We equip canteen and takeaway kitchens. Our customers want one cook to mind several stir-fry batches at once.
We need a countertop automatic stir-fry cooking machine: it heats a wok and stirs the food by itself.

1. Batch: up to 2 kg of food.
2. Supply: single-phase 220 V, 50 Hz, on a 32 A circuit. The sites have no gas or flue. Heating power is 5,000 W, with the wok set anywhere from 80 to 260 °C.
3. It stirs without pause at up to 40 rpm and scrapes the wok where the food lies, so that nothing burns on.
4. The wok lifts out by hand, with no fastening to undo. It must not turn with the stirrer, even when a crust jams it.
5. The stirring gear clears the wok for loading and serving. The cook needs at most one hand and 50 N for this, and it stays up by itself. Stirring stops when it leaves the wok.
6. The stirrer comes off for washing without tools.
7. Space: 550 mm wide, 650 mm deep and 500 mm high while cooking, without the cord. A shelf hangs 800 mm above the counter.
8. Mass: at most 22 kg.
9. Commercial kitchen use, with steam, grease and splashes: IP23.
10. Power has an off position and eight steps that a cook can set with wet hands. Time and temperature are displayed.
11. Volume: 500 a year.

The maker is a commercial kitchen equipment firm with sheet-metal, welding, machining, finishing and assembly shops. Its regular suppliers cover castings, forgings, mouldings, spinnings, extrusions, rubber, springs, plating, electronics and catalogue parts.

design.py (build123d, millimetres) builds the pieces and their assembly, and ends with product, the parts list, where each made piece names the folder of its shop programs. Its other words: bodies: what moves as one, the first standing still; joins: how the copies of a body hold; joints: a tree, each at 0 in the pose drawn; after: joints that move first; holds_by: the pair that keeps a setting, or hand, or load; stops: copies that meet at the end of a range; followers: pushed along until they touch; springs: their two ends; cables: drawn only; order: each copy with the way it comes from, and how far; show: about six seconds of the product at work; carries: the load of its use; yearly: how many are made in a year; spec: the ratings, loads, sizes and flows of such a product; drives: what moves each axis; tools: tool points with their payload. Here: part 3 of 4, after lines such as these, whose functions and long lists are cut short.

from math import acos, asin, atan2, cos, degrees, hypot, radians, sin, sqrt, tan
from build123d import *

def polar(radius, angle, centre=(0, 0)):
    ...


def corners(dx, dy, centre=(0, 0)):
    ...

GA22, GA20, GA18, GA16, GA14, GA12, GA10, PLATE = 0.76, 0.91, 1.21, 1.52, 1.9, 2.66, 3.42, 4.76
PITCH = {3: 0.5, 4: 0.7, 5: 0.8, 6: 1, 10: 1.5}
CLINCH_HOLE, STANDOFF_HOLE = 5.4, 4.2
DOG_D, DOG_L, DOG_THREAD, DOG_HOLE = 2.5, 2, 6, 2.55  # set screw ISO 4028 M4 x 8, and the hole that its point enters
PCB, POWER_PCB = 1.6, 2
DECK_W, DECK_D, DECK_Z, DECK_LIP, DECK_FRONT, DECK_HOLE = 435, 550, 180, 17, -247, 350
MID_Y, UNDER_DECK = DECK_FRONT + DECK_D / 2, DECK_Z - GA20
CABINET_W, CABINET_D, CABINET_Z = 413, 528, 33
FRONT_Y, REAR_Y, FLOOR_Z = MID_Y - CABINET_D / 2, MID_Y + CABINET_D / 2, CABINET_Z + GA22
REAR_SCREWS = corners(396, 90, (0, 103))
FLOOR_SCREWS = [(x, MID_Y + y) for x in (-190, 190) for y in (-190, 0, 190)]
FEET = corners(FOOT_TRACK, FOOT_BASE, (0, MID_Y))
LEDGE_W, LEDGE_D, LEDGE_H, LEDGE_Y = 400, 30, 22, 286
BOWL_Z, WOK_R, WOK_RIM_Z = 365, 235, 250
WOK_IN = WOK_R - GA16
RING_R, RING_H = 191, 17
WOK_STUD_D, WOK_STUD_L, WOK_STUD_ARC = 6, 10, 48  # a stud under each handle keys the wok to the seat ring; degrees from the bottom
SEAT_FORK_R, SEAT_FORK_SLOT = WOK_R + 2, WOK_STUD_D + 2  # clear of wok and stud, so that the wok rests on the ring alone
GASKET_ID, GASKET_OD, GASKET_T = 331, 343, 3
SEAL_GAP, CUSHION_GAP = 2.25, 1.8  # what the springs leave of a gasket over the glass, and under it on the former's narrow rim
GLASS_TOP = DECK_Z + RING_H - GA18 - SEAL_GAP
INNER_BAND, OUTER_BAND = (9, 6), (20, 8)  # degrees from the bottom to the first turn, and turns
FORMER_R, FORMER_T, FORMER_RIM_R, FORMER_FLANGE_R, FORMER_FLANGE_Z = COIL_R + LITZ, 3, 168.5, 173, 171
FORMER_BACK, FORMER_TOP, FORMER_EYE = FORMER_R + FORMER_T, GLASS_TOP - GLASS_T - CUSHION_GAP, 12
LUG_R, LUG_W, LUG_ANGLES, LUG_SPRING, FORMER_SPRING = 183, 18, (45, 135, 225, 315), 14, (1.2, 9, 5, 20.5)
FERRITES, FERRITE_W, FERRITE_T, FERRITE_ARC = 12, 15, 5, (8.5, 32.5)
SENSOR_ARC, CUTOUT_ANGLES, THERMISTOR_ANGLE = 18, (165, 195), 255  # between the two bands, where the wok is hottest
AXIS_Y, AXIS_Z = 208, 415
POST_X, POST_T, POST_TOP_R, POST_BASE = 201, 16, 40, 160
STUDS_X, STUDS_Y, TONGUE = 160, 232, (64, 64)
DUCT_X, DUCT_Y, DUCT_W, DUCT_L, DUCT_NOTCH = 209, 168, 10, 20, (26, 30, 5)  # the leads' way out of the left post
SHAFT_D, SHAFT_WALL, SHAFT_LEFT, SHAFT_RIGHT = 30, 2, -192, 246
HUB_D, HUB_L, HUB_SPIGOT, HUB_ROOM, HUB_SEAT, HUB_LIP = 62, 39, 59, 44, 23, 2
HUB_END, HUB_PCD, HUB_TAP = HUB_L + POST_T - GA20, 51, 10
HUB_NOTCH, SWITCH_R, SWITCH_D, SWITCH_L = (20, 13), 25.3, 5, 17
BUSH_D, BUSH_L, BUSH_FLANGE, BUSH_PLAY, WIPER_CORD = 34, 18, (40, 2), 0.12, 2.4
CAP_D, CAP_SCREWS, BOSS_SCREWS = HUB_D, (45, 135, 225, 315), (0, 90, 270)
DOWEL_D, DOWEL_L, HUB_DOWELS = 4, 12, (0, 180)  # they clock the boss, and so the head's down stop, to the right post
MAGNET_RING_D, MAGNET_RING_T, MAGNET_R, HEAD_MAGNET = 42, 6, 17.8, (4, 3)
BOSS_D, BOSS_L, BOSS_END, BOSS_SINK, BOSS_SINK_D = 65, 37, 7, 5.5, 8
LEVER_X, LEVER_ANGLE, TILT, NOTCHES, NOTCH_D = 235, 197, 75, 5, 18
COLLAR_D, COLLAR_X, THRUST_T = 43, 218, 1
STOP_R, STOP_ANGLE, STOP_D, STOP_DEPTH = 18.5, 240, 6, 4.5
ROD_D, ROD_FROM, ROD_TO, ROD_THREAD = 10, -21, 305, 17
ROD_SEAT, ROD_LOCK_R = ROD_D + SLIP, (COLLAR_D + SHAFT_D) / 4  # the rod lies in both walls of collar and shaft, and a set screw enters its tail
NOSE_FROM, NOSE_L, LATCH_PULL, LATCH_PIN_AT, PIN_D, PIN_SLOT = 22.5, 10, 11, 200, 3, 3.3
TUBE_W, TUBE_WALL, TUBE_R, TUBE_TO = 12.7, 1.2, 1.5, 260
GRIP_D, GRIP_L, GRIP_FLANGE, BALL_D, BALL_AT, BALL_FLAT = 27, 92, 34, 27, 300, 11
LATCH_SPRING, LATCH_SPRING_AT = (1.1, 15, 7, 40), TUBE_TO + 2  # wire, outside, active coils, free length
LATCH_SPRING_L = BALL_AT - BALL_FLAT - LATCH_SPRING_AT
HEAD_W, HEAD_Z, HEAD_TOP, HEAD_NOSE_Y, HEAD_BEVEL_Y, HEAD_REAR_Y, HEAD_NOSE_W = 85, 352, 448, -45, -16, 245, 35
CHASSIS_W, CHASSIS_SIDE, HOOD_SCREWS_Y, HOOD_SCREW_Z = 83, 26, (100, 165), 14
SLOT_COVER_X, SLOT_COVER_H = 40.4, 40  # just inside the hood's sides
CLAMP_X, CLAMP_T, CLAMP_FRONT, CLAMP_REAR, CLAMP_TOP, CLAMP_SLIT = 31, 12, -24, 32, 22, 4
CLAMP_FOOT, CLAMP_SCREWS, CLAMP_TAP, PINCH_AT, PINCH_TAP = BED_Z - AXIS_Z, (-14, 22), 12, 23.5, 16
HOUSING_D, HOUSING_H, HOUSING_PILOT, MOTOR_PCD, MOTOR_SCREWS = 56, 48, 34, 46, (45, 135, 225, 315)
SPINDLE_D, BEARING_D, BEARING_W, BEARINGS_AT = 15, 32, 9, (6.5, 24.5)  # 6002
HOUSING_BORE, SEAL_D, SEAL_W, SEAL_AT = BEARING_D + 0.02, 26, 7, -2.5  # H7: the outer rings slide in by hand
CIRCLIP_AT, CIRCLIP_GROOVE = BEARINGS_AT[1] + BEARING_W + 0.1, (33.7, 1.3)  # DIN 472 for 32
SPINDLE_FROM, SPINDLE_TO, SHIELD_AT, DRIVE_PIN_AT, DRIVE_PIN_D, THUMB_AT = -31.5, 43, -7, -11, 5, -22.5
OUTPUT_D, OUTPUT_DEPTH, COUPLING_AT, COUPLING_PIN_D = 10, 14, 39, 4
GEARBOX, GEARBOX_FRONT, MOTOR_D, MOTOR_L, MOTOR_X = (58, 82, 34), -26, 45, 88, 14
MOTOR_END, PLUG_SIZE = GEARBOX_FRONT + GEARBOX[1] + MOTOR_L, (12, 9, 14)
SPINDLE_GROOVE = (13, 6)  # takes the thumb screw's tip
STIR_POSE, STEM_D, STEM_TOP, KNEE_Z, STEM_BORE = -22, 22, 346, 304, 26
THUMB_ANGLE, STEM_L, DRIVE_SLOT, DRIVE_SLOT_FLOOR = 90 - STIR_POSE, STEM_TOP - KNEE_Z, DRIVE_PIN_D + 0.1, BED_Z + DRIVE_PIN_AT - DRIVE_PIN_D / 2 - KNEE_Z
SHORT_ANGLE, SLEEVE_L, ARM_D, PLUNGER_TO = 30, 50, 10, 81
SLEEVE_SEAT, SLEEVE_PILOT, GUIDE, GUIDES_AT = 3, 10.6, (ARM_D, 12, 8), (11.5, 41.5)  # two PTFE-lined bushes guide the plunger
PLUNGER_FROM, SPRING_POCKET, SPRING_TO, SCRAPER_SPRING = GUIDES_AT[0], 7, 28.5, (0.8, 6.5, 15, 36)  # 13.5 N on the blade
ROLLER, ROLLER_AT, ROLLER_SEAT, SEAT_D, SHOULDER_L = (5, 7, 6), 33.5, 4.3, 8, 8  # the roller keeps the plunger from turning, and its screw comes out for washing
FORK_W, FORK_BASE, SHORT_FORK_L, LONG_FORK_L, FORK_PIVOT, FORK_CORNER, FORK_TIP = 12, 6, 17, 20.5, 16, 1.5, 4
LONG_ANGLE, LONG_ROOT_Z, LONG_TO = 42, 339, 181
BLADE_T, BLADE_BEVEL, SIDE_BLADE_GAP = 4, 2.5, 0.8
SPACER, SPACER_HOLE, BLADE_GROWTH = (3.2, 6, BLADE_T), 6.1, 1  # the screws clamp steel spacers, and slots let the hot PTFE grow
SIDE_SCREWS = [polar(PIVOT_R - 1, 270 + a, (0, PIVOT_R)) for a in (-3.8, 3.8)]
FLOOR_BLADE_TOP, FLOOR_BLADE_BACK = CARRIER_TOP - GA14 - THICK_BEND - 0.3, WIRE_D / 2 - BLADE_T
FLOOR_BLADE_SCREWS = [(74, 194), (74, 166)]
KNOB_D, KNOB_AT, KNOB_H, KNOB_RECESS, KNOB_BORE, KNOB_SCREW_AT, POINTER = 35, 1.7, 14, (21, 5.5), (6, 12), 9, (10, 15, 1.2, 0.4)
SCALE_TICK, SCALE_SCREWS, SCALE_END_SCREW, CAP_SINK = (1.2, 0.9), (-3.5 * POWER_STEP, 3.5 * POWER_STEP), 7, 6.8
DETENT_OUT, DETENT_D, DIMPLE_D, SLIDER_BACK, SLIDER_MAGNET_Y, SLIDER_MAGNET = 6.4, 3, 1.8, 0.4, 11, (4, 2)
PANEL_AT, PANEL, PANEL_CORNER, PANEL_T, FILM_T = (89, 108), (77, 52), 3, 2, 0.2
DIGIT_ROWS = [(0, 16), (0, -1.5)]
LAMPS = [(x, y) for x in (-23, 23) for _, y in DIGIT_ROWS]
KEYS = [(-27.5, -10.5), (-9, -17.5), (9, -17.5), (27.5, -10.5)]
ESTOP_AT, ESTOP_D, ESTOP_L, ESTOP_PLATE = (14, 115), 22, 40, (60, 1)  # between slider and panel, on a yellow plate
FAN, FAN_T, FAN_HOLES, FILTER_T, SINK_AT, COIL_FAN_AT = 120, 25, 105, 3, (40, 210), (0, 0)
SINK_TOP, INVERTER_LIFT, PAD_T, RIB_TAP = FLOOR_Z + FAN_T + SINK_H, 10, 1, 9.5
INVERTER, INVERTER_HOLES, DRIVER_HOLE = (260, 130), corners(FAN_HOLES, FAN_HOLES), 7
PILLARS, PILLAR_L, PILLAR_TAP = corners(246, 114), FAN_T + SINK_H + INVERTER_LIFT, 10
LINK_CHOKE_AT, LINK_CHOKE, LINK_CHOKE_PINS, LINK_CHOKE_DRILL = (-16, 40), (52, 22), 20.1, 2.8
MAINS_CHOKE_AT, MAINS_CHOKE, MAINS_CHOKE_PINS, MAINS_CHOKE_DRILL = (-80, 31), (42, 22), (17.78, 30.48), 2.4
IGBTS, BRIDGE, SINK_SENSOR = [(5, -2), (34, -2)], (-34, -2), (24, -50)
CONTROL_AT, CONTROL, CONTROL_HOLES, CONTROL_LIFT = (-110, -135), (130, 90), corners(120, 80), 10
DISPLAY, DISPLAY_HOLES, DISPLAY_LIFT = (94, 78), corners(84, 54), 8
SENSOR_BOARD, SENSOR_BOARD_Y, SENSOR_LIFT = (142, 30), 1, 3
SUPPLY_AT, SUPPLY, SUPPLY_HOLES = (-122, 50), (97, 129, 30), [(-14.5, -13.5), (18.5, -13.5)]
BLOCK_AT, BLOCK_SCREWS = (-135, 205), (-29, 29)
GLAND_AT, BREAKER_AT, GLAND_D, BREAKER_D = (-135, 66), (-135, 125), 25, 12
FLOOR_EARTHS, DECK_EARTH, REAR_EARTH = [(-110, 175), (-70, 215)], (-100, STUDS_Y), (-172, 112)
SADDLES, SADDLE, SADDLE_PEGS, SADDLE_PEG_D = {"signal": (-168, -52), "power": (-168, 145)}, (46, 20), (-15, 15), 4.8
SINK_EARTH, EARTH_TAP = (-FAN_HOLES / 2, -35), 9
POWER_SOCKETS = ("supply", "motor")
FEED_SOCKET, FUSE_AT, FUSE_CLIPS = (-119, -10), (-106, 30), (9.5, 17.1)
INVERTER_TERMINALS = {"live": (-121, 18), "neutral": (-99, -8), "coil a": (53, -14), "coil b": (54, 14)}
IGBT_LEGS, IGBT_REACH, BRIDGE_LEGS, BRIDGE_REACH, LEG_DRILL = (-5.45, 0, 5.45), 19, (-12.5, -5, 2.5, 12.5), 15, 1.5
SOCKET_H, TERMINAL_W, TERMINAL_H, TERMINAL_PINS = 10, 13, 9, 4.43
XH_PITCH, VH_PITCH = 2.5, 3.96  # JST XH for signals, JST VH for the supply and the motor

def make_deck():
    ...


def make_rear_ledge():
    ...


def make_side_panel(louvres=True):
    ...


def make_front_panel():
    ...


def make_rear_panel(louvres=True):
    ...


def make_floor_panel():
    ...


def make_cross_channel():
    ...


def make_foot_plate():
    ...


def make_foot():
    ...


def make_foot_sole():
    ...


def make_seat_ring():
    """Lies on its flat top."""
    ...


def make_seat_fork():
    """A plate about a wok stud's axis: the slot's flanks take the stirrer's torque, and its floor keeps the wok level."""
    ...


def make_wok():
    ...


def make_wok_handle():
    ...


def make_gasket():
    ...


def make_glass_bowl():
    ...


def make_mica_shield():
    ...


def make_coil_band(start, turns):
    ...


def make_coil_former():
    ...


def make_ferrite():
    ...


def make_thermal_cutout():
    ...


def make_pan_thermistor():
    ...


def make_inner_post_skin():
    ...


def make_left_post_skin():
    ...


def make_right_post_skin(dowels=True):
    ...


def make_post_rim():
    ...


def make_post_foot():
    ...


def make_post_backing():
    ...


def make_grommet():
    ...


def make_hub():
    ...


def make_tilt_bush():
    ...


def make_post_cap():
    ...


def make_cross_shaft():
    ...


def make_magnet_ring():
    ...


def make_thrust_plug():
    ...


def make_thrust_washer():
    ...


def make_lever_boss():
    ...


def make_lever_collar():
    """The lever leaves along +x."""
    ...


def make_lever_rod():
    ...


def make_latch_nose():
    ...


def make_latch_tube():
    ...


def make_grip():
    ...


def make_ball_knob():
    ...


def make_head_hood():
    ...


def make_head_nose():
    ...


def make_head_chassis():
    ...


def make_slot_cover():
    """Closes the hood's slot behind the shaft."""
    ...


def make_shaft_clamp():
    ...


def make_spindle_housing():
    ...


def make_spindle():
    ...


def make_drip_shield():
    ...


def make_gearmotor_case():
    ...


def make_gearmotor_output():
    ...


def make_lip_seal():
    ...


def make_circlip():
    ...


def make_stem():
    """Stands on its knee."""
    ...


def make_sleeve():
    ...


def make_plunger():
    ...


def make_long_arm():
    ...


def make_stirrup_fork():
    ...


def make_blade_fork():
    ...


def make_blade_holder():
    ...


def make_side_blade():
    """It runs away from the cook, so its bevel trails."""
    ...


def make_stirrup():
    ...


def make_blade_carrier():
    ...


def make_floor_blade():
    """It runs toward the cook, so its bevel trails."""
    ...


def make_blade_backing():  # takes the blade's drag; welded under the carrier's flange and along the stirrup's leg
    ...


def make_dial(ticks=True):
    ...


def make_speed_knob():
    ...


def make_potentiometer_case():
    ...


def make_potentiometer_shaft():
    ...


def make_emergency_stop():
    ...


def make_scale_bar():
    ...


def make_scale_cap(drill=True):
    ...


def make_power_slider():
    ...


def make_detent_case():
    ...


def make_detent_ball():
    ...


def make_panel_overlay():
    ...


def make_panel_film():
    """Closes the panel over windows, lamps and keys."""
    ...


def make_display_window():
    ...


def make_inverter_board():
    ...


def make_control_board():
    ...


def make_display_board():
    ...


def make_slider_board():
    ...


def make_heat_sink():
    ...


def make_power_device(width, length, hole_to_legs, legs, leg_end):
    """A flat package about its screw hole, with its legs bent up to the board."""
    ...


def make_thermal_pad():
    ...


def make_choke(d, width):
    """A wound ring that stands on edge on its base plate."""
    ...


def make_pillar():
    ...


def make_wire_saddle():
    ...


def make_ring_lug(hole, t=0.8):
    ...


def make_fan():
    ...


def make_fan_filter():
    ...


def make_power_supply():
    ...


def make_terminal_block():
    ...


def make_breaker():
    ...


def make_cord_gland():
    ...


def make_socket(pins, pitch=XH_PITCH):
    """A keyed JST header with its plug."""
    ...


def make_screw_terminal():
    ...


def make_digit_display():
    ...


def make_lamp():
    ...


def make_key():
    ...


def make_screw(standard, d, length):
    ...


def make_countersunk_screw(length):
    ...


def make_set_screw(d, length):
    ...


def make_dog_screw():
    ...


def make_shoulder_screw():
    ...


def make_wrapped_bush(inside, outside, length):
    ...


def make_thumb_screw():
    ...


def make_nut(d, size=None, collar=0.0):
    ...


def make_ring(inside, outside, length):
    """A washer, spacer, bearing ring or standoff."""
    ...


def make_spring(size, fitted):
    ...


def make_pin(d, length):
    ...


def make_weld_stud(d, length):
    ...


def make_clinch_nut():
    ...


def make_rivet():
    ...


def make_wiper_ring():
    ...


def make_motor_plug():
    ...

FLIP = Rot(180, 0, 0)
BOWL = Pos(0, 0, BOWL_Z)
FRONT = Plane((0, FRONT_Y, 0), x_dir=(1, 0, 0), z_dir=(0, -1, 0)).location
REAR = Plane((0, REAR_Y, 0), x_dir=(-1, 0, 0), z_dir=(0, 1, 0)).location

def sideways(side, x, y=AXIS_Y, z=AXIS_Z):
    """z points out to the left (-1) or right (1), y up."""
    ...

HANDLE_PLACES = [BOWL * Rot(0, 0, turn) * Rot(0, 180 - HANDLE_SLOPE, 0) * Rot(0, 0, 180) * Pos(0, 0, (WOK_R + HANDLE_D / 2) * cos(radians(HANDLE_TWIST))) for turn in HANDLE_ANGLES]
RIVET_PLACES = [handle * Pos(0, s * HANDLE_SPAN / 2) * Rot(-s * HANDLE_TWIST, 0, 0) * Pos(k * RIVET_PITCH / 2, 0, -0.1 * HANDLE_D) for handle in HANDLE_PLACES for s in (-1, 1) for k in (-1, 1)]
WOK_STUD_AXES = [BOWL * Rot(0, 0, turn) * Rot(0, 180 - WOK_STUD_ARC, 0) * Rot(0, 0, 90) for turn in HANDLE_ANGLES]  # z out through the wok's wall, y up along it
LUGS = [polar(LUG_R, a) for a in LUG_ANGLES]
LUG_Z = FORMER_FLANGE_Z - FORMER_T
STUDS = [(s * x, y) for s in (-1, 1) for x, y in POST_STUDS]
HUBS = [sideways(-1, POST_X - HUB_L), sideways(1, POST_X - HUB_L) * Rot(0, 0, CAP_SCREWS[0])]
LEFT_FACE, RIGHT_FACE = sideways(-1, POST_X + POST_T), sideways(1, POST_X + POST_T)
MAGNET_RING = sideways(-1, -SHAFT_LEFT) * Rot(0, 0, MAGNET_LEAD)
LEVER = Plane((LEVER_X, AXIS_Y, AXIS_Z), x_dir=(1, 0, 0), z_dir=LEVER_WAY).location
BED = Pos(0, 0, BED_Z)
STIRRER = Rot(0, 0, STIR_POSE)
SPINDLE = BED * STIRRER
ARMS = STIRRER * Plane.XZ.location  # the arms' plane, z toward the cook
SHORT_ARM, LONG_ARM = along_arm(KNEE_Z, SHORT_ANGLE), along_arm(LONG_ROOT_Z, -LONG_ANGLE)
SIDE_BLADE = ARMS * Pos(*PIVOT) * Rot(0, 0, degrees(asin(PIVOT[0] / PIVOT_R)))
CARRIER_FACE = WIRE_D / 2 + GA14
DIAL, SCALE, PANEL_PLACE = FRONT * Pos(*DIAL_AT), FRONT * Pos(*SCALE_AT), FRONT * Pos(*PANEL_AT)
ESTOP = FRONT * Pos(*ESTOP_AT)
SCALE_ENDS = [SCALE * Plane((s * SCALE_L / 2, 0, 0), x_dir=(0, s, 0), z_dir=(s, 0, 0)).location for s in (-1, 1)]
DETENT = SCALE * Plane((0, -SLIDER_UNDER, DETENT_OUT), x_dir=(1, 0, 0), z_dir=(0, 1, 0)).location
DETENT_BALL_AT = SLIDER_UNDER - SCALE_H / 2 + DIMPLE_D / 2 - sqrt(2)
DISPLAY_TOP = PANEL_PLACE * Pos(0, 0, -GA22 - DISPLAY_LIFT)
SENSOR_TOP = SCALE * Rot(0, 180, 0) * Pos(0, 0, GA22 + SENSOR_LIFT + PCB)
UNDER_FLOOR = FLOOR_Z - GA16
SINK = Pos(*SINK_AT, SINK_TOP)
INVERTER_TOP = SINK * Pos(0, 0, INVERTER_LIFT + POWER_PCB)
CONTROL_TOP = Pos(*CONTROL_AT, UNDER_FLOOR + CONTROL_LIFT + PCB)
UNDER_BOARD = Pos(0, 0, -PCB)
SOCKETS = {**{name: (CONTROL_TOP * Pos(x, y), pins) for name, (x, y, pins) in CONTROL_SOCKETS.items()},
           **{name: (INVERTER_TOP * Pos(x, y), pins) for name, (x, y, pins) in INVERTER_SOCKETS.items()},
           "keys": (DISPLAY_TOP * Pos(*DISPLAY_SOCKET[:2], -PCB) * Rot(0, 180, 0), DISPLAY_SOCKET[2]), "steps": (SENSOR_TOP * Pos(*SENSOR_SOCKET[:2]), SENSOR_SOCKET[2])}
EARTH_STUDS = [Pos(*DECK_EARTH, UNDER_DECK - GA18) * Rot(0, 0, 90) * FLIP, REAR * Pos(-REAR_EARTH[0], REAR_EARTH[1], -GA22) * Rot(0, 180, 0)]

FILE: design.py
EARTHS = [*(Pos(*at, FLOOR_Z) * Rot(0, 0, turn) for at, turn in zip(FLOOR_EARTHS, (-90, 0))), *(stud * Pos(0, 0, 0.8) for stud in EARTH_STUDS), SINK * Pos(*SINK_EARTH) * Rot(0, 0, -90)]
CUTOUTS = [BOWL * Rot(0, 0, a) * Rot(0, -SENSOR_ARC, 0) for a in CUTOUT_ANGLES]
THERMISTOR = Rot(0, 0, THERMISTOR_ANGLE) * Rot(0, -SENSOR_ARC, 0)
ROLLER_PLACE = SHORT_ARM * Plane((0, ROLLER_SEAT, ROLLER_AT), x_dir=(1, 0, 0), z_dir=(0, 1, 0)).location
MOTOR_PLUG = BED * Plane((MOTOR_X, MOTOR_END + 3, HOUSING_H + GEARBOX[2] / 2), x_dir=(1, 0, 0), z_dir=(0, 1, 0)).location


def signal_sockets(pins):
    return [place for name, (place, n) in SOCKETS.items() if n == pins and name not in POWER_SOCKETS]


if __name__ == "__main__":
    side_panel, foot_plate, foot, gasket, ferrite, cutout = make_side_panel(), make_foot_plate(), make_foot(), make_gasket(), make_ferrite(), make_thermal_cutout()
    handle, rivet, inner_skin, post_rim, post_foot, hub, bush = make_wok_handle(), make_rivet(), make_inner_post_skin(), make_post_rim(), make_post_foot(), make_hub(), make_tilt_bush()
    wiper, clamp, holder, scale_cap, window, fan, fan_filter = make_wiper_ring(), make_shaft_clamp(), make_blade_holder(), make_scale_cap(), make_display_window(), make_fan(), make_fan_filter()
    igbt, pad, terminal, digits, lamp, key = make_power_device(16, 21, IGBT_REACH, IGBT_LEGS, INVERTER_LIFT + POWER_PCB + 1 - PAD_T), make_thermal_pad(), make_screw_terminal(), make_digit_display(), make_lamp(), make_key()

    panel_nut, clinch_nut, weld_nut, earth_lug, cap_screw = make_nut(4, (9, 3.5)), make_clinch_nut(), make_nut(10, (17, 8)), make_ring_lug(5.3), make_countersunk_screw(10)
    m3x4, m3x6, m3x8, m3x12, m3x16, m3x20, m4x8, m4x12, m5x12, m5x60 = (make_screw("ISO7380", d, length) for d, length in ((3, 4), (3, 6), (3, 8), (3, 12), (3, 16), (3, 20), (4, 8), (4, 12), (5, 12), (5, 60)))
    m4x35, m4x40, m6x35 = (make_screw("ISO4762", d, length) for d, length in ((4, 35), (4, 40), (6, 35)))
    m3_lock, m4_lock, m5_lock, m6_lock = make_nut(3, collar=1.3), make_nut(4, collar=1.8), make_nut(5, collar=1.5), make_nut(6, collar=1.8)
    m5_washer, post_backing, post_stud, coil_stud, coil_spring = make_ring(5.3, 10, 1), make_post_backing(), make_pin(6, 18), make_weld_stud(5, 35), make_spring(FORMER_SPRING, LUG_SPRING)
    inner_ring, outer_ring, floor_stud, earth_stud = make_ring(SPINDLE_D, 20.4, BEARING_W), make_ring(21, BEARING_D, BEARING_W), make_pin(5, 12), make_weld_stud(5, 12)
    floor_standoff, wall_standoff, tall_spacer, short_spacer = make_ring(3, STANDOFF_HOLE, CONTROL_LIFT), make_ring(3, 6, DISPLAY_LIFT), make_ring(3.2, 6, INVERTER_LIFT), make_ring(3.2, 6, SENSOR_LIFT)
    sole, dog_screw, dowel, guide, blade_spacer, pillar, saddle = make_foot_sole(), make_dog_screw(), make_pin(DOWEL_D, DOWEL_L), make_wrapped_bush(*GUIDE), make_ring(*SPACER), make_pillar(), make_wire_saddle()
    power_socket, socket_2, socket_3, socket_4, socket_6 = make_socket(2, VH_PITCH), *(make_socket(n) for n in (2, 3, 4, 6))
    seat_fork, wok_stud, slot_cover = make_seat_fork(), make_weld_stud(WOK_STUD_D, WOK_STUD_L), make_slot_cover()

    assembly = Compound(children=[
        Pos(0, MID_Y, DECK_Z) * make_deck(),  # Deck-1
        Pos(0, LEDGE_Y, DECK_Z + LEDGE_H) * make_rear_ledge(),  # Rear ledge-1
        *[sideways(s, CABINET_W / 2, MID_Y, FLOOR_Z) * side_panel for s in (-1, 1)],  # Side panel
        FRONT * make_front_panel(),  # Front panel-1
        REAR * make_rear_panel(),  # Rear panel-1
        Pos(0, 0, UNDER_FLOOR) * make_floor_panel(),  # Floor panel-1
        Pos(0, STUDS_Y, UNDER_DECK) * make_cross_channel(),  # Cross channel-1
        *[Pos(x, y, FLOOR_Z + GA22) * foot_plate for x, y in FEET],  # Foot plate
        *[Pos(x, y, FLOOR_Z + GA22 + GA14) * Rot(0, 0, 90) * weld_nut for x, y in FEET],  # Weld nut
        *[Pos(x, y) * foot for x, y in FEET],  # Foot
        *[Pos(x, y) * sole for x, y in FEET],  # Foot sole
        *[Pos(x, REAR_Y - 2 * GA22, z) * Rot(90, 0, 90) * panel_nut for x, z in REAR_SCREWS],  # Rear nut
        *[Pos(x, y, FLOOR_Z + GA22) * panel_nut for x, y in FLOOR_SCREWS],  # Floor nut
        *[REAR * Pos(x, z) * m4x8 for x, z in REAR_SCREWS],  # Rear screw
        *[Pos(x, y, UNDER_FLOOR) * FLIP * m4x8 for x, y in FLOOR_SCREWS],  # Floor screw
        Pos(0, 0, DECK_Z + RING_H - GA18) * FLIP * make_seat_ring(),  # Seat ring-1
        *[place * Pos(0, 0, SEAT_FORK_R) * seat_fork for place in WOK_STUD_AXES],  # Seat fork
        Pos(0, 0, BOWL_Z - WOK_IN) * make_wok(),  # Wok-1
        *[place * Pos(0, 0, WOK_R) * wok_stud for place in WOK_STUD_AXES],  # Wok stud
        *[place * handle for place in HANDLE_PLACES],  # Wok handle
        *[place * rivet for place in RIVET_PLACES],  # Rivet

        *[Pos(0, 0, z) * gasket for z in (GLASS_TOP + SEAL_GAP - GASKET_T, FORMER_TOP + (CUSHION_GAP - GASKET_T) / 2)],  # Glass gasket
        BOWL * make_glass_bowl(),  # Glass bowl-1
        BOWL * make_mica_shield(),  # Mica shield-1
        BOWL * make_coil_band(*INNER_BAND),  # Inner induction coil-1
        BOWL * make_coil_band(*OUTER_BAND),  # Outer induction coil-1
        BOWL * make_coil_former(),  # Coil former-1
        *[BOWL * Rot(0, 0, k * 360 / FERRITES) * ferrite for k in range(FERRITES)],  # Ferrite
        *[place * cutout for place in CUTOUTS],  # Thermal cut-out
        BOWL * THERMISTOR * make_pan_thermistor(),  # Pan thermistor-1
        *[Pos(x, y, UNDER_DECK) * FLIP * coil_stud for x, y in LUGS],  # Former stud
        *[Pos(x, y, LUG_Z - LUG_SPRING) * coil_spring for x, y in LUGS],  # Former spring
        *[Pos(x, y, LUG_Z - LUG_SPRING) * FLIP * m5_washer for x, y in LUGS],  # Former washer
        *[Pos(x, y, LUG_Z - LUG_SPRING - 1) * FLIP * m5_lock for x, y in LUGS],  # Former nut

        *[sideways(s, POST_X) * inner_skin for s in (-1, 1)],  # Inner post skin
        *[sideways(s, POST_X + GA20) * post_rim for s in (-1, 1)],  # Post rim
        LEFT_FACE * Pos(0, 0, -GA20) * make_left_post_skin(),  # Left post skin-1
        RIGHT_FACE * Pos(0, 0, -GA20) * make_right_post_skin(),  # Right post skin-1
        Pos(0, 0, DECK_Z + GA10) * Rot(0, 180, 0) * post_foot,  # Post foot-1
        Pos(0, 0, DECK_Z) * post_foot,  # Post foot-2
        *[Pos(x, y, DECK_Z + GA10) * FLIP * post_stud for x, y in STUDS],  # Post stud
        *[Pos(s * STUDS_X, STUDS_Y, UNDER_DECK - GA18) * FLIP * post_backing for s in (-1, 1)],  # Post backing
        *[Pos(x, y, UNDER_DECK - GA18 - GA10) * FLIP * m6_lock for x, y in STUDS],  # Post nut
        Pos(-DUCT_X, DUCT_Y, UNDER_DECK) * make_grommet(),  # Grommet-1
        *[place * hub for place in HUBS],  # Hub
        *[place * Pos(0, 0, HUB_SEAT - BUSH_L) * bush for place in HUBS],  # Tilt bush
        *[place * Pos(0, 0, (HUB_LIP + HUB_SEAT - BUSH_L) / 2) * wiper for place in HUBS],  # Wiper ring
        HUBS[0] * Pos(0, -SWITCH_R, HUB_END - HUB_NOTCH[1] - SWITCH_L) * make_pin(SWITCH_D - 0.1, SWITCH_L),  # Head sensor-1
        LEFT_FACE * make_post_cap(),  # Post cap-1
        *[LEFT_FACE * Pos(*polar(HUB_PCD / 2, a), PLATE) * m4x12 for a in CAP_SCREWS],  # Cap screw
        *[HUBS[1] * Pos(*polar(HUB_PCD / 2, a), HUB_END - DOWEL_L / 2) * dowel for a in HUB_DOWELS],  # Boss dowel
        RIGHT_FACE * make_lever_boss(),  # Lever boss-1
        *[RIGHT_FACE * Pos(*polar(HUB_PCD / 2, a), BOSS_L - BOSS_SINK) * m4x40 for a in BOSS_SCREWS],  # Boss screw
        RIGHT_FACE * Pos(*polar(STOP_R, STOP_ANGLE), BOSS_L - 12) * make_pin(STOP_D, 12),  # Stop pin-1
        RIGHT_FACE * make_thrust_washer(),  # Thrust washer-1

        Pos(0, AXIS_Y, AXIS_Z) * make_cross_shaft(),  # Cross shaft-1
        MAGNET_RING * make_magnet_ring(),  # Magnet ring-1
        MAGNET_RING * Pos(0, -MAGNET_R, MAGNET_RING_T - HEAD_MAGNET[1]) * make_pin(*HEAD_MAGNET),  # Head magnet-1
        sideways(1, SHAFT_RIGHT) * make_thrust_plug(),  # Thrust plug-1
        sideways(1, COLLAR_X) * Rot(0, 0, LEVER_ANGLE) * make_lever_collar(),  # Lever collar-1
        LEVER * make_lever_rod(),  # Lever rod-1
        LEVER * Pos(ROD_D / 2 + DOG_THREAD, 0, -ROD_LOCK_R) * Rot(0, 90, 0) * dog_screw,  # Rod screw with thread lock-1
        LEVER * Pos(0, 0, NOSE_FROM) * make_latch_nose(),  # Latch nose-1
        LEVER * make_latch_tube(),  # Latch tube-1
        LEVER * Pos(-6, 0, LATCH_PIN_AT) * Rot(0, 90, 0) * make_pin(PIN_D, 12),  # Latch pin-1
        LEVER * Pos(0, 0, TUBE_TO - GRIP_L) * make_grip(),  # Grip-1
        LEVER * Pos(0, 0, TUBE_TO) * make_ring(10.5, 20, 2),  # Latch washer-1
        LEVER * Pos(0, 0, LATCH_SPRING_AT) * make_spring(LATCH_SPRING, LATCH_SPRING_L),  # Latch spring-1
        LEVER * Pos(0, 0, BALL_AT) * make_ball_knob(),  # Ball knob-1

        Pos(0, 0, HEAD_Z) * make_head_chassis(),  # Head chassis-1
        *[sideways(1, s * SLOT_COVER_X) * slot_cover for s in (-1, 1)],  # Slot cover
        Pos(0, 0, HEAD_TOP) * make_head_hood(),  # Head hood-1
        Pos(0, 0, HEAD_Z) * make_head_nose(),  # Head nose-1
        *[sideways(s, CHASSIS_W / 2 - GA16, y, HEAD_Z + HOOD_SCREW_Z) * FLIP * clinch_nut for s in (-1, 1) for y in HOOD_SCREWS_Y],  # Hood nut
        *[sideways(s, HEAD_W / 2, y, HEAD_Z + HOOD_SCREW_Z) * m4x8 for s in (-1, 1) for y in HOOD_SCREWS_Y],  # Hood screw with thread lock
        *[sideways(1, s * CLAMP_X) * clamp for s in (-1, 1)],  # Shaft clamp
        *[Pos(s * CLAMP_X, AXIS_Y + PINCH_AT, AXIS_Z + CLAMP_TOP) * m6x35 for s in (-1, 1)],  # Pinch screw
        *[Pos(s * CLAMP_X, AXIS_Y, AXIS_Z + SHAFT_D / 2 + DOG_THREAD) * dog_screw for s in (-1, 1)],  # Locating screw with thread lock
        *[Pos(s * CLAMP_X, AXIS_Y + y, HEAD_Z) * FLIP * m5x12 for s in (-1, 1) for y in CLAMP_SCREWS],  # Clamp screw with thread lock
        BED * make_spindle_housing(),  # Spindle housing-1
        *[BED * Pos(0, 0, z) * outer_ring for z in BEARINGS_AT],  # Bearing outer ring
        *[BED * Pos(0, 0, z) * inner_ring for z in BEARINGS_AT],  # Bearing inner ring
        BED * Pos(0, 0, CIRCLIP_AT + 0.05) * make_circlip(),  # Circlip-1
        BED * Pos(0, 0, SEAL_AT) * make_lip_seal(),  # Lip seal-1
        BED * Pos(0, 0, HOUSING_H) * make_gearmotor_case(),  # Gearmotor case-1
        SPINDLE * Pos(0, 0, HOUSING_H) * make_gearmotor_output(),  # Gearmotor output-1
        MOTOR_PLUG * make_motor_plug(),  # Motor plug-1
        *[Pos(*polar(MOTOR_PCD / 2, a), HEAD_Z) * FLIP * m5x60 for a in MOTOR_SCREWS],  # Motor screw
        SPINDLE * Pos(-8, 0, COUPLING_AT) * Rot(0, 90, 0) * make_pin(COUPLING_PIN_D, 16),  # Coupling pin-1
        SPINDLE * make_spindle(),  # Spindle-1
        SPINDLE * Pos(0, 0, SHIELD_AT) * make_drip_shield(),  # Drip shield-1
        SPINDLE * Pos(-STEM_D / 2, 0, DRIVE_PIN_AT) * Rot(0, 90, 0) * make_pin(DRIVE_PIN_D, STEM_D),  # Drive pin-1

        STIRRER * Pos(0, 0, KNEE_Z) * make_stem(),  # Stem-1
        SPINDLE * Rot(0, 0, THUMB_ANGLE) * Pos(SPINDLE_GROOVE[0] / 2 + 8, 0, THUMB_AT) * Rot(0, 90, 0) * make_thumb_screw(),  # Thumb screw-1
        SHORT_ARM * make_sleeve(),  # Sleeve-1
        *[SHORT_ARM * Pos(0, 0, z) * guide for z in GUIDES_AT],  # Plunger bush
        SHORT_ARM * Pos(0, 0, SLEEVE_SEAT) * make_spring(SCRAPER_SPRING, SPRING_TO - SLEEVE_SEAT),  # Scraper spring-1
        SHORT_ARM * make_plunger(),  # Plunger-1
        ROLLER_PLACE * Pos(0, 0, (SHOULDER_L - ROLLER[2]) / 2) * make_wrapped_bush(*ROLLER),  # Guide roller-1
        ROLLER_PLACE * make_shoulder_screw(),  # Guide screw-1
        SHORT_ARM * Pos(0, 0, PLUNGER_TO) * make_stirrup_fork(),  # Stirrup fork-1
        ARMS * make_stirrup(),  # Stirrup-1
        ARMS * Pos(0, 0, CARRIER_FACE) * make_blade_carrier(),  # Blade carrier-1
        ARMS * Pos(0, 0, FLOOR_BLADE_BACK) * make_floor_blade(),  # Floor blade-1
        ARMS * Pos(0, 0, FLOOR_BLADE_BACK - GA12) * make_blade_backing(),  # Blade backing-1
        *[ARMS * Pos(x, y, CARRIER_FACE) * m3x16 for x, y in FLOOR_BLADE_SCREWS],  # Floor blade screw
        LONG_ARM * make_long_arm(),  # Long arm-1
        LONG_ARM * Pos(0, 0, LONG_TO) * make_blade_fork(),  # Blade fork-1
        *[SIDE_BLADE * Pos(0, 0, z) * holder for z in (BLADE_T / 2, -BLADE_T / 2 - GA16)],  # Blade holder
        SIDE_BLADE * Pos(0, 0, -BLADE_T / 2) * make_side_blade(),  # Side blade-1
        *[SIDE_BLADE * Pos(x, y, -BLADE_T / 2) * blade_spacer for x, y in (*SIDE_SCREWS, (0, 0))],  # Side blade spacer
        *[ARMS * Pos(x, y, FLOOR_BLADE_BACK) * blade_spacer for x, y in FLOOR_BLADE_SCREWS],  # Floor blade spacer
        *[SIDE_BLADE * Pos(x, y, BLADE_T / 2 + GA16) * m3x12 for x, y in SIDE_SCREWS],  # Side blade screw
        SIDE_BLADE * Pos(0, 0, FORK_W / 2) * m3x20,  # Pivot screw-1
        *[SIDE_BLADE * Pos(x, y, -BLADE_T / 2 - GA16) * FLIP * m3_lock for x, y in SIDE_SCREWS],  # Blade nut
        SIDE_BLADE * Pos(0, 0, -FORK_W / 2) * FLIP * m3_lock,  # Blade nut-3
        *[ARMS * Pos(x, y, FLOOR_BLADE_BACK - GA12) * FLIP * m3_lock for x, y in FLOOR_BLADE_SCREWS],  # Floor blade nut

        ESTOP * make_ring(ESTOP_D + 0.4, *ESTOP_PLATE),  # Emergency stop plate-1
        ESTOP * Pos(0, 0, ESTOP_PLATE[1]) * make_emergency_stop(),  # Emergency stop-1
        ESTOP * Pos(0, 0, -GA22) * FLIP * make_nut(ESTOP_D, (27, 5)),  # Emergency stop nut-1
        DIAL * make_dial(),  # Dial-1
        DIAL * Pos(0, 0, -GA22) * make_potentiometer_case(),  # Potentiometer case-1
        DIAL * Pos(0, 0, -GA22) * make_potentiometer_shaft(),  # Potentiometer shaft-1
        DIAL * Pos(0, 0, GA18) * make_nut(10, (16, 5)),  # Potentiometer nut-1
        DIAL * Pos(0, 0, KNOB_AT) * make_speed_knob(),  # Speed knob-1
        DIAL * Pos(0, -14, KNOB_AT + KNOB_SCREW_AT) * Rot(90, 0, 0) * make_set_screw(4, 12),  # Knob screw-1
        SCALE * make_scale_bar(),  # Scale bar-1
        *[place * scale_cap for place in SCALE_ENDS],  # Scale cap
        *[place * Pos(0, SCALE_END_SCREW, PLATE) * cap_screw for place in SCALE_ENDS],  # Scale cap screw
        SCALE * make_power_slider(),  # Power slider-1
        SCALE * Pos(0, SLIDER_MAGNET_Y, SLIDER_BACK) * make_pin(*SLIDER_MAGNET),  # Slider magnet-1
        DETENT * make_detent_case(),  # Detent case-1
        DETENT * Pos(0, 0, DETENT_BALL_AT) * make_detent_ball(),  # Detent ball-1
        SENSOR_TOP * UNDER_BOARD * make_slider_board(),  # Slider board-1
        *[SENSOR_TOP * Pos(x, 0, -PCB - SENSOR_LIFT) * short_spacer for x in SCALE_SCREWS],  # Short spacer
        *[SENSOR_TOP * Pos(x, 0) * m3x12 for x in SCALE_SCREWS],  # Scale screw
        PANEL_PLACE * make_panel_overlay(),  # Panel overlay-1
        PANEL_PLACE * Pos(0, 0, PANEL_T) * make_panel_film(),  # Panel film-1
        *[PANEL_PLACE * Pos(x, y) * window for x, y in DIGIT_ROWS],  # Display window
        DISPLAY_TOP * UNDER_BOARD * make_display_board(),  # Display board-1
        *[DISPLAY_TOP * Pos(x, y) * digits for x, y in DIGIT_ROWS],  # Digit display
        *[DISPLAY_TOP * Pos(x, y) * lamp for x, y in LAMPS],  # Lamp
        *[DISPLAY_TOP * Pos(x, y) * key for x, y in KEYS],  # Key
        *[DISPLAY_TOP * Pos(x, y) * wall_standoff for x, y in DISPLAY_HOLES],  # Weld standoff
        *[DISPLAY_TOP * Pos(x, y, -PCB) * FLIP * m3x6 for x, y in DISPLAY_HOLES],  # Display screw

        *[Pos(*at, FLOOR_Z) * fan for at in (SINK_AT, COIL_FAN_AT)],  # Fan
        *[Pos(*at, UNDER_FLOOR - FILTER_T) * fan_filter for at in (SINK_AT, COIL_FAN_AT)],  # Fan filter
        *[Pos(x, y, UNDER_FLOOR - FILTER_T) * FLIP * m4x35 for at in (SINK_AT, COIL_FAN_AT) for x, y in corners(FAN_HOLES, FAN_HOLES, at)],  # Fan screw
        *[Pos(x, y, FLOOR_Z + FAN_T) * m4_lock for x, y in corners(FAN_HOLES, FAN_HOLES, COIL_FAN_AT)],  # Fan nut
        SINK * make_heat_sink(),  # Heat sink-1
        *[SINK * Pos(x, y) * pad for x, y in IGBTS],  # Thermal pad
        *[SINK * Pos(x, y, PAD_T) * igbt for x, y in IGBTS],  # IGBT
        SINK * Pos(*BRIDGE) * make_power_device(30, 20, BRIDGE_REACH, BRIDGE_LEGS, INVERTER_LIFT + POWER_PCB + 1),  # Bridge rectifier-1
        *[SINK * Pos(x, y, z + 5) * m3x12 for (x, y), z in zip([*IGBTS, BRIDGE], (PAD_T, PAD_T, 0))],  # Device screw
        SINK * Pos(*SINK_SENSOR) * make_ring_lug(3.2),  # Sink thermistor-1
        SINK * Pos(*SINK_SENSOR, 0.8) * m3x6,  # Thermistor screw-1
        *[SINK * Pos(x, y) * tall_spacer for x, y in INVERTER_HOLES],  # Tall spacer
        INVERTER_TOP * Pos(0, 0, -POWER_PCB) * make_inverter_board(),  # Inverter board-1
        *[INVERTER_TOP * Pos(x, y) * m3x20 for x, y in INVERTER_HOLES],  # Inverter screw
        *[Pos(*SINK_AT, FLOOR_Z) * Pos(x, y) * pillar for x, y in PILLARS],  # Pillar
        *[place * Pos(x, y) * turn * m3x8 for place, turn in ((Pos(*SINK_AT, UNDER_FLOOR), FLIP), (INVERTER_TOP, Rot())) for x, y in PILLARS],  # Pillar screw
        INVERTER_TOP * Pos(*LINK_CHOKE_AT) * make_choke(*LINK_CHOKE),  # Link choke-1
        INVERTER_TOP * Pos(*MAINS_CHOKE_AT) * Rot(0, 0, 90) * make_choke(*MAINS_CHOKE),  # Mains choke-1
        *[INVERTER_TOP * Pos(x, y) * terminal for x, y in INVERTER_TERMINALS.values()],  # Screw terminal
        *[Pos(*CONTROL_AT, UNDER_FLOOR) * Pos(x, y) * floor_standoff for x, y in CONTROL_HOLES],  # Floor standoff
        CONTROL_TOP * UNDER_BOARD * make_control_board(),  # Control board-1
        *[CONTROL_TOP * Pos(x, y) * m3x6 for x, y in CONTROL_HOLES],  # Control screw
        *[SOCKETS[name][0] * power_socket for name in POWER_SOCKETS],  # Power socket
        INVERTER_TOP * Pos(*FEED_SOCKET) * make_socket(3, VH_PITCH),  # Mains socket-1
        *[place * socket_2 for place in signal_sockets(2)],  # Two-way socket
        *[place * socket_3 for place in signal_sockets(3)],  # Three-way socket
        *[place * socket_4 for place in signal_sockets(4)],  # Four-way socket
        SOCKETS["cut-outs"][0] * make_socket(5),  # Five-way socket-1
        *[place * socket_6 for place in signal_sockets(6)],  # Six-way socket
        Pos(*SUPPLY_AT, FLOOR_Z) * make_power_supply(),  # Power supply-1
        *[Pos(*SUPPLY_AT, UNDER_FLOOR) * Pos(x, y) * FLIP * m3x4 for x, y in SUPPLY_HOLES],  # Supply screw
        Pos(*BLOCK_AT, FLOOR_Z) * make_terminal_block(),  # Terminal block-1
        *[Pos(*BLOCK_AT, UNDER_FLOOR) * Pos(x, 0) * FLIP * m4x12 for x in BLOCK_SCREWS],  # Block screw
        *[Pos(*BLOCK_AT, FLOOR_Z + 5) * Pos(x, 0) * Rot(0, 0, 90) * m4_lock for x in BLOCK_SCREWS],  # Block nut
        *[Pos(*at, UNDER_FLOOR) * floor_stud for at in FLOOR_EARTHS],  # Floor earth stud
        *[Pos(*at, FLOOR_Z) * saddle for at in SADDLES.values()],  # Wire saddle
        *[place * earth_stud for place in EARTH_STUDS],  # Welded earth stud
        *[place * earth_lug for place in EARTHS],  # Earth lug
        *[place * Pos(0, 0, 0.8) * m5_lock for place in EARTHS[:-1]],  # Earth nut
        EARTHS[-1] * Pos(0, 0, 0.8) * make_screw("ISO7380", 5, 8),  # Earth screw-1
        REAR * Pos(-GLAND_AT[0], GLAND_AT[1]) * make_cord_gland(),  # Cord gland-1
        REAR * Pos(-GLAND_AT[0], GLAND_AT[1], -GA22) * FLIP * make_nut(GLAND_D, (30, 5)),  # Gland nut-1

        REAR * Pos(-BREAKER_AT[0], BREAKER_AT[1], -GA22) * make_breaker(),  # Mains breaker-1
        REAR * Pos(-BREAKER_AT[0], BREAKER_AT[1]) * make_nut(BREAKER_D, (15, 3)),  # Breaker nut-1
    ])


# ---------------------------------------------------------------- the product


def each(name, count, first=1):
    return [f"{name}-{k}" for k in range(first, first + count)]


def one(*names):
    return [f"{name}-1" for name in names]


def spot(place, x=0.0, y=0.0, z=0.0):
    return [round(v, 2) for v in (place * Pos(x, y, z)).position]


def way(place, x=0, y=0, z=1):
    return [round(v, 5) for v in (place * Pos(x, y, z)).position - place.position]


def made(name, material, finish, **more):
    return {name: {"folder": name.lower().replace(" ", "_"), "material": material, "finish": finish, **more}}


def bought(what, *names, **more):
    return {name: {"bought": what, **more} for name in names}


def thread(male, d, start, end, at=(0, 0), pitch=None):
    return {"male": male, "d": d, "pitch": pitch or PITCH[d], "from": [*at, start], "to": [*at, end]}


def put(copies, direction=(0, 0, 1), travel=30):
    return {"put": [copies] if isinstance(copies, str) else copies, "from": list(direction), "travel": travel}


def group(name, first, *steps):
    return {"group": name, "steps": [{"put": [first]}, *steps]}


def lead(d, finish, *points, head=0):
    """A cable along straight runs, with bends of over three diameters; its first `head` points move with the head."""
    points, through = [Vector(*p) for p in points], []
    runs = [(b - a).normalized() for a, b in zip(points, points[1:])]
    for k, point in enumerate(points):
        before, after = runs[max(k - 1, 0)], runs[min(k, len(runs) - 1)]
        cut = 3.4 * d * tan(radians(before.get_angle(after)) / 2)
        for place, heading in ((point - before * cut, before), (point + after * cut, after)) if cut > 0.1 else ((point, after),):
            through.append(["head" if k < head else "frame", [round(v, 2) for v in place], [round(v, 3) for v in heading]])
    return {"d": d, "finish": finish, "through": through}


def plug(name, z=None):
    """The top of a plug, or the point over it at a height."""
    place, _ = SOCKETS[name]
    x, y, top = spot(place, z=SOCKET_H * (VH_PITCH / XH_PITCH if name in POWER_SOCKETS else 1))
    return x, y, z or top


def down_to(name, z):
    return plug(name, z), plug(name)


def down_to_terminal(name, z):
    x, y, top = spot(INVERTER_TOP, *INVERTER_TERMINALS[name], TERMINAL_H)
    return (x, y, z), (x, y, top)


def under_coil(radius, angle, drop):
    x, y = polar(radius, angle)
    z = BOWL_Z - sqrt(FORMER_R**2 - radius**2)
    return (x, y, z), (x, y, z - drop)


def down_the_post(y, z):
    return (-DUCT_X, y, DECK_Z + 30), (-DUCT_X, y, DECK_Z - 7), (20 - DUCT_X, y, DECK_Z - 27), (20 - DUCT_X, y, z)


def to_the_floor(saddle, across, z, x):
    """Down the left wall from a height, and in through a wire saddle as far as x."""
    y = SADDLES[saddle][1] + across
    return (WALL_RUN, y, z), (WALL_RUN, y, BLOCK_Z), (x, y, BLOCK_Z)


def to_the_floor_and_up(saddle, across, z, x, over):
    *run, (_, y, _) = to_the_floor(saddle, across, z, x)
    return *run, (x, y, BLOCK_Z), (x, y, over)


STAINLESS, POLISHED, ALUMINIUM, SATIN = "stainless steel 304", "polished stainless steel", "aluminium 6061-T6", "aluminium"
UP, DOWN, LEFT, RIGHT, FORE, AFT = (0, 0, 1), (0, 0, -1), (-1, 0, 0), (1, 0, 0), (0, -1, 0), (0, 1, 0)
SIDES, ARM_WAY, FACING, BACKING = (LEFT, RIGHT), way(SHORT_ARM), way(ARMS), way(ARMS, z=-1)
GEARMOTOR = "DC motor with worm gearbox, 24 V 50 W, 3000 rpm, 75:1, 4 N m rated, 8 N m peak, with suppression capacitors"
FOOT = "levelling foot 46 with M10 stud and non-slip rubber sole"
POTENTIOMETER, PLUNGER = "potentiometer 26 mm 10k, M10 x 0.75 bush, 6 mm shaft, 270 degrees, with friction and stops", "spring plunger 3 x 4 with ball, 3 N"
BLOCK_L, BLOCK_N, BLOCK_PE = (BLOCK_AT[0] + x for x in (13.5, 0, -13.5))
BLOCK_Z, BLOCK_IN, BLOCK_OUT, BREAKER_Y = FLOOR_Z + 11, BLOCK_AT[1] + 14, BLOCK_AT[1] - 14, REAR_Y - GA22 - 42
SUPPLY_Y, SUPPLY_Z, CORD_END, WALL_RUN = SUPPLY_AT[1] + SUPPLY[1] / 2 - 7, FLOOR_Z + 18, REAR_Y - 16, 10.5 - CABINET_W / 2
FEED_TOP, MOTOR_LEAD = spot(INVERTER_TOP, *FEED_SOCKET, SOCKET_H * VH_PITCH / XH_PITCH), spot(MOTOR_PLUG, z=PLUG_SIZE[2])
SWITCH_END, SINK_LUG = spot(HUBS[0], 0, -SWITCH_R, HUB_END - HUB_NOTCH[1]), spot(SINK, SINK_SENSOR[0], SINK_SENSOR[1] - 14.2, 2.2)
CONTROL_PARTS = [*each("Power socket", 2), *each("Two-way socket", 3), *each("Three-way socket", 3), "Four-way socket-1", "Five-way socket-1", "Six-way socket-1"]
INVERTER_PARTS = [*each("Screw terminal", 4), *one("Mains socket", "Mains choke", "Link choke"), "Two-way socket-4", "Six-way socket-2"]
DISPLAY_PARTS = [*each("Digit display", 2), *each("Lamp", 4), *each("Key", 4)]
POWER_DEVICES = [*each("IGBT", 2), "Bridge rectifier-1"]
OUTER_SKINS = one("Left post skin", "Right post skin")
LATCH_FREE = {"latch": LATCH_PULL}

product = {
    "name": "Countertop induction stir-fry cooking robot",
    "yearly": 500,
    "pieces": {
        **{name: piece for n in ("Deck", "Rear ledge", "Side panel", "Front panel", "Rear panel", "Seat ring", "Seat fork", "Wok handle",
                                 "Inner post skin", "Left post skin", "Right post skin", "Post rim", "Post foot", "Post cap", "Lever boss", "Cross shaft", "Latch nose", "Latch tube",
                                 "Head chassis", "Head hood", "Head nose", "Slot cover", "Stem", "Sleeve", "Plunger", "Stirrup fork", "Stirrup", "Blade carrier", "Blade backing",
                                 "Long arm", "Blade fork", "Blade holder") for name, piece in made(n, STAINLESS, POLISHED).items()},
        **{name: piece for n in ("Cross channel", "Foot plate", "Post backing", "Spindle", "Lever collar") for name, piece in made(n, STAINLESS, "stainless steel").items()},
        **made("Lever rod", "stainless steel 420", "stainless steel", threads=[thread(True, ROD_D, ROD_TO, ROD_TO - ROD_THREAD)]),  # bar sold quenched and tempered
        **made("Floor panel", "aluminium 5052-H32", SATIN),
        **made("Wok", "steel DC01", "#141414 blackened steel"),
        **made("Glass gasket", "silicone", "black rubber"),  # soft closed-cell silicone sponge
        **made("Coil former", "PPS-GF40", "black plastic"),
        **made("Former spring", STAINLESS, "stainless steel"),
        **made("Latch spring", STAINLESS, "#555555 stainless steel"),
        **made("Scraper spring", STAINLESS, "stainless steel"),
        **made("Hub", ALUMINIUM, "polished aluminium"),
        **made("Tilt bush", "phosphor bronze", "bronze"),
        **made("Thrust washer", "acetal (POM)", "white plastic"),
        **made("Thrust plug", "acetal (POM)", "white plastic"),  # lies loose in the shaft's end, shut in by the boss
        **made("Magnet ring", "PC", "black plastic"),
        **made("Shaft clamp", ALUMINIUM, SATIN),
        **made("Spindle housing", ALUMINIUM, "anodised aluminium"),
        **made("Drip shield", "PTFE", "white plastic"),
        **made("Side blade", "PTFE", "#dcdcdc plastic"),
        **made("Floor blade", "PTFE", "#161616 plastic"),
        **made("Dial", "aluminium 5052-H32", "#1c1c1c anodised aluminium"),
        **made("Speed knob", ALUMINIUM, "#4a4a4a anodised aluminium"),
        **made("Scale bar", "aluminium 6063-T6", "polished aluminium"),
        **made("Scale cap", ALUMINIUM, "polished aluminium"),
        **made("Power slider", "brass C360", "chrome"),
        **made("Panel overlay", "acrylic", "#0a0a0a plastic"),
        **made("Panel film", "PET", "clear"),
        **made("Display window", "acrylic", "#c01414 plastic"),
        **made("Heat sink", "aluminium 6063-T6", SATIN),
        **{name: piece for n in ("Inverter board", "Control board", "Display board", "Slider board") for name, piece in made(n, "FR4", "green").items()},

        **bought(GEARMOTOR, "Gearmotor case", finish="zinc steel", grams=830, threads=[thread(False, 5, 0, 13, polar(MOTOR_PCD / 2, a)) for a in MOTOR_SCREWS]),
        **bought(GEARMOTOR, "Gearmotor output", finish="steel", material="steel", grams=28),
        **bought("two-pole keyed motor plug 10 A", "Motor plug", finish="white plastic", material="PA6", grams=2),
        **bought("BEARING 6002", "Bearing outer ring", "Bearing inner ring"),
        **bought("circlip DIN 472 32 x 1.2", "Circlip", finish="blackened steel", material="spring steel", grams=2, flexible=True),
        **bought("shaft seal 15 x 26 x 7 FKM", "Lip seal", finish="#5a3a28 rubber", material="rubber FKM", grams=4),
        **bought(f"ORING {SHAFT_D}x{WIPER_CORD}", "Wiper ring"),
        **bought(FOOT, "Foot", finish="#141414 plastic", material="PA6", grams=40, threads=[thread(True, 10, FLOOR_Z, FLOOR_Z + 20)]),
        **bought(FOOT, "Foot sole", finish="black rubber", material="rubber NBR", grams=6),
        **bought("PTFE-lined stainless wrapped bush 10 x 12 x 8, lead-free, 280 C", "Plunger bush", finish="stainless steel", material=STAINLESS, grams=2),
        **bought("PTFE-lined stainless wrapped bush 5 x 7 x 6, lead-free, 280 C", "Guide roller", finish="stainless steel", material=STAINLESS, grams=0.8),
        **bought("shoulder screw ISO 7379 5 x 8, M4, A2", "Guide screw", finish="stainless steel", material=STAINLESS, grams=3.6, threads=[thread(True, 4, 0, -8)]),
        **bought("all-metal lock nut DIN 980 V M3 A2", "Blade nut", "Floor blade nut", finish="stainless steel", material=STAINLESS, grams=0.5, threads=[thread(False, 3, 0, 3.7)]),
        **bought("spacer 3.2 x 6 x 4 A2", "Side blade spacer", "Floor blade spacer", finish="stainless steel", material=STAINLESS, grams=0.6),
        **bought("set screw with dog point ISO 4028 M4 x 8 A2", "Locating screw with thread lock", "Rod screw with thread lock", finish="stainless steel", material=STAINLESS, grams=0.5, threads=[thread(True, 4, 0, -DOG_THREAD)]),
        **bought("flanged grip 27 x 92 for 12.7 square tube", "Grip", finish="#1e1e1e rubber", material="TPE", grams=42),
        **bought("phenolic ball knob 27, M10", "Ball knob", finish="#f5321a plastic", material="bakelite", grams=14, threads=[thread(False, 10, -BALL_FLAT, ROD_THREAD + 1 - BALL_FLAT)]),
        **bought("concave glass-ceramic wok bowl 344 x 4", "Glass bowl", finish="#101010 glass", material="glass", grams=1000),
        **bought("mica heat shield 270 x 1", "Mica shield", finish="#b9a988 plastic", material="mica", grams=110),
        **bought("litz induction winding 10 mm2, class H, 6 turns", "Inner induction coil", finish="copper", material="copper", grams=180),
        **bought("litz induction winding 10 mm2, class H, 8 turns", "Outer induction coil", finish="copper", material="copper", grams=460),
        **bought("curved ferrite bar 105 x 15 x 5", "Ferrite", finish="#303030 plastic", material="ferrite", grams=37),
        **bought("thermal cut-out KSD9700 150 C", "Thermal cut-out", finish="white plastic", material="PPS-GF40", grams=2),
        **bought("NTC thermistor 100k in a sprung silicone holder", "Pan thermistor", finish="#d9d9d9 rubber", material="silicone", grams=3),
        **bought("NTC thermistor 10k on a ring lug", "Sink thermistor", finish="tin", material="copper", grams=1),
        **bought("solid-state magnetic sensor 5 x 17, three-wire NPN, 10 to 30 V 100 mA, on at 3 mT, off at 2.4 mT", "Head sensor", finish="black plastic", material="PBT-GF30", grams=1),
        **bought(POTENTIOMETER, "Potentiometer case", finish="zinc steel", grams=20, threads=[thread(True, 10, 0, 7.3, pitch=0.75)]),
        **bought(POTENTIOMETER, "Potentiometer shaft", finish="aluminium", grams=3),
        **bought(PLUNGER, "Detent case", "Detent ball", finish="stainless steel", material=STAINLESS),
        **bought("four-digit LED display LTC-4627JR", "Digit display", finish="#202020 plastic", material="PBT-GF30", grams=4),
        **bought("LED 3 mm red on a spacer", "Lamp", finish="#e02020 plastic", material="PC", grams=0.2),
        **bought("tactile switch 6 x 6 with round cap", "Key", finish="#3c3c3c plastic", material="PA6", grams=1),
        **bought("axial fan 120 x 25, 24 V 4 W", "Fan", finish="black plastic", material="PBT-GF30", grams=130),
        **bought("fan grease filter 120 with snap-out steel mesh", "Fan filter", finish="black plastic", material="PP", grams=20),
        **bought("IGBT IKW75N65ES5 with diode, 650 V 80 A, TO-247", "IGBT", finish="black plastic", grams=6),
        **bought("bridge rectifier GBJ3510, 1000 V 35 A", "Bridge rectifier", finish="black plastic", grams=7),
        **bought("choke 60 uH 25 A, 26 turns of 2.5 mm wire on a sendust ring 47 x 15", "Link choke", finish="copper", material="copper", grams=165),
        **bought("common-mode choke 2 x 1 mH, 250 V 25 A", "Mains choke", finish="copper", material="copper", grams=75),
        **bought("alumina insulator TO-247, 22 x 28 x 1", "Thermal pad", finish="white plastic", material="ceramic", grams=2.3),
        **bought("enclosed power supply LRS-100-24, 220 V to 24 V 4.5 A 100 W", "Power supply", finish="aluminium", grams=340, threads=[thread(False, 3, 0, 3, at) for at in SUPPLY_HOLES]),
        **bought("three-way mains terminal block 450 V 41 A", "Terminal block", finish="#e8e2d0 plastic", material="PA6 V0", grams=45),
        **bought("two-pole toggle circuit breaker and mains switch 250 V 30 A", "Mains breaker", finish="black plastic", material="PA6 V0", grams=70, threads=[thread(True, BREAKER_D, 0, 7, pitch=1)]),
        **bought("latching emergency stop button, red head 40, one-piece M22 x 1 body, two forced-opening contacts, IP65", "Emergency stop", finish="#d01010 plastic", material="PA6", grams=60, threads=[thread(True, ESTOP_D, 0, -12, pitch=1)]),
        **bought("panel nut M22 x 1", "Emergency stop nut", finish="nickel", material="brass", grams=11, threads=[thread(False, ESTOP_D, 0, 5, pitch=1)]),
        **bought("yellow emergency stop plate 60 x 1 for M22", "Emergency stop plate", finish="#f5c400 plastic", material="PC", grams=3),
        **bought("panel nut M12 x 1", "Breaker nut", finish="nickel", material="brass", grams=2, threads=[thread(False, BREAKER_D, 0, 3, pitch=1)]),
        **bought("cable gland M25 x 1.5 with cord clamp", "Cord gland", finish="black plastic", material="PA6", grams=18, threads=[thread(True, GLAND_D, 0, -9, pitch=1.5)]),
        **bought("gland lock nut M25 x 1.5", "Gland nut", finish="black plastic", material="PA6", grams=3, threads=[thread(False, GLAND_D, 0, 5, pitch=1.5)]),
        **bought("board screw terminal M4, eight pins, 85 A", "Screw terminal", finish="tin", material="brass", grams=7),
        **bought("earth ring terminal M5, 4 mm2", "Earth lug", finish="tin", material="copper", grams=2),
        **bought("JST VH header with keyed plug, 2 pins, 10 A", "Power socket", finish="white plastic", material="PA6 V0", grams=1.5),
        **bought("JST VH header with keyed plug, 2 pins on 7.92, 250 V", "Mains socket", finish="white plastic", material="PA6 V0", grams=2),
        **{f"{word}-way socket": {"bought": f"JST XH header with keyed plug, {pins} pins", "finish": "white plastic", "material": "PA6 V0", "grams": 0.3 * pins} for word, pins in (("Two", 2), ("Three", 3), ("Four", 4), ("Five", 5), ("Six", 6))},
        **bought("weld nut DIN 929 M10 A2", "Weld nut", finish="stainless steel", material=STAINLESS, grams=9, threads=[thread(False, 10, 0, 8)]),
        **bought("weld nut DIN 929 M4 A2", "Rear nut", "Floor nut", finish="stainless steel", material=STAINLESS, grams=1.4, threads=[thread(False, 4, 0, 3.5)]),
        **bought("self-clinching nut M4 for stainless sheet, hardened A286", "Hood nut", finish="stainless steel", threads=[thread(False, 4, 2, -0.9)]),
        **bought("self-clinching stud M6 x 18 for stainless sheet, hardened A286", "Post stud", finish="stainless steel", threads=[thread(True, 6, 2, 18)]),
        **bought("oval cable grommet 20 x 10", "Grommet", finish="black rubber", material="rubber EPDM", grams=0.5),
        **bought("weld stud ISO 13918 M5 x 35 A2", "Former stud", finish="stainless steel", material=STAINLESS, grams=5, threads=[thread(True, 5, 1, 35)]),
        **bought("weld stud ISO 13918 M5 x 12 A2", "Welded earth stud", finish="stainless steel", material=STAINLESS, grams=2, threads=[thread(True, 5, 1, 12)]),
        **bought(f"unthreaded weld stud ISO 13918 UT {WOK_STUD_D} x {WOK_STUD_L} A2", "Wok stud", finish="stainless steel", material=STAINLESS, grams=2.3),
        **bought("tapped weld stud M3, 6 x 8, A2", "Weld standoff", finish="stainless steel", material=STAINLESS, grams=1.3, threads=[thread(False, 3, 0, DISPLAY_LIFT)]),
        **bought("knurled thumb screw DIN 653 M4 x 8 A2 with locking patch", "Thumb screw", finish="stainless steel", material=STAINLESS, grams=6, threads=[thread(True, 4, 0, -8)]),
        **bought("spring pin ISO 8752 3 x 12 A2", "Latch pin", finish="stainless steel", material=STAINLESS, grams=0.4),
        **bought("hexagon pillar M3 x 65, tapped at both ends", "Pillar", finish="aluminium", material=ALUMINIUM, grams=4, threads=[thread(False, 3, 0, PILLAR_TAP), thread(False, 3, PILLAR_L, PILLAR_L - PILLAR_TAP)]),
        **bought("push-in wire saddle 46 x 20 with two barbed pegs", "Wire saddle", finish="white plastic", material="PA6 V0", grams=3),
        **bought("spacer 3.2 x 6 x 10", "Tall spacer", finish="nickel", material="brass", grams=1.7),
        **bought("spacer 3.2 x 6 x 3", "Short spacer", finish="nickel", material="brass", grams=0.5),
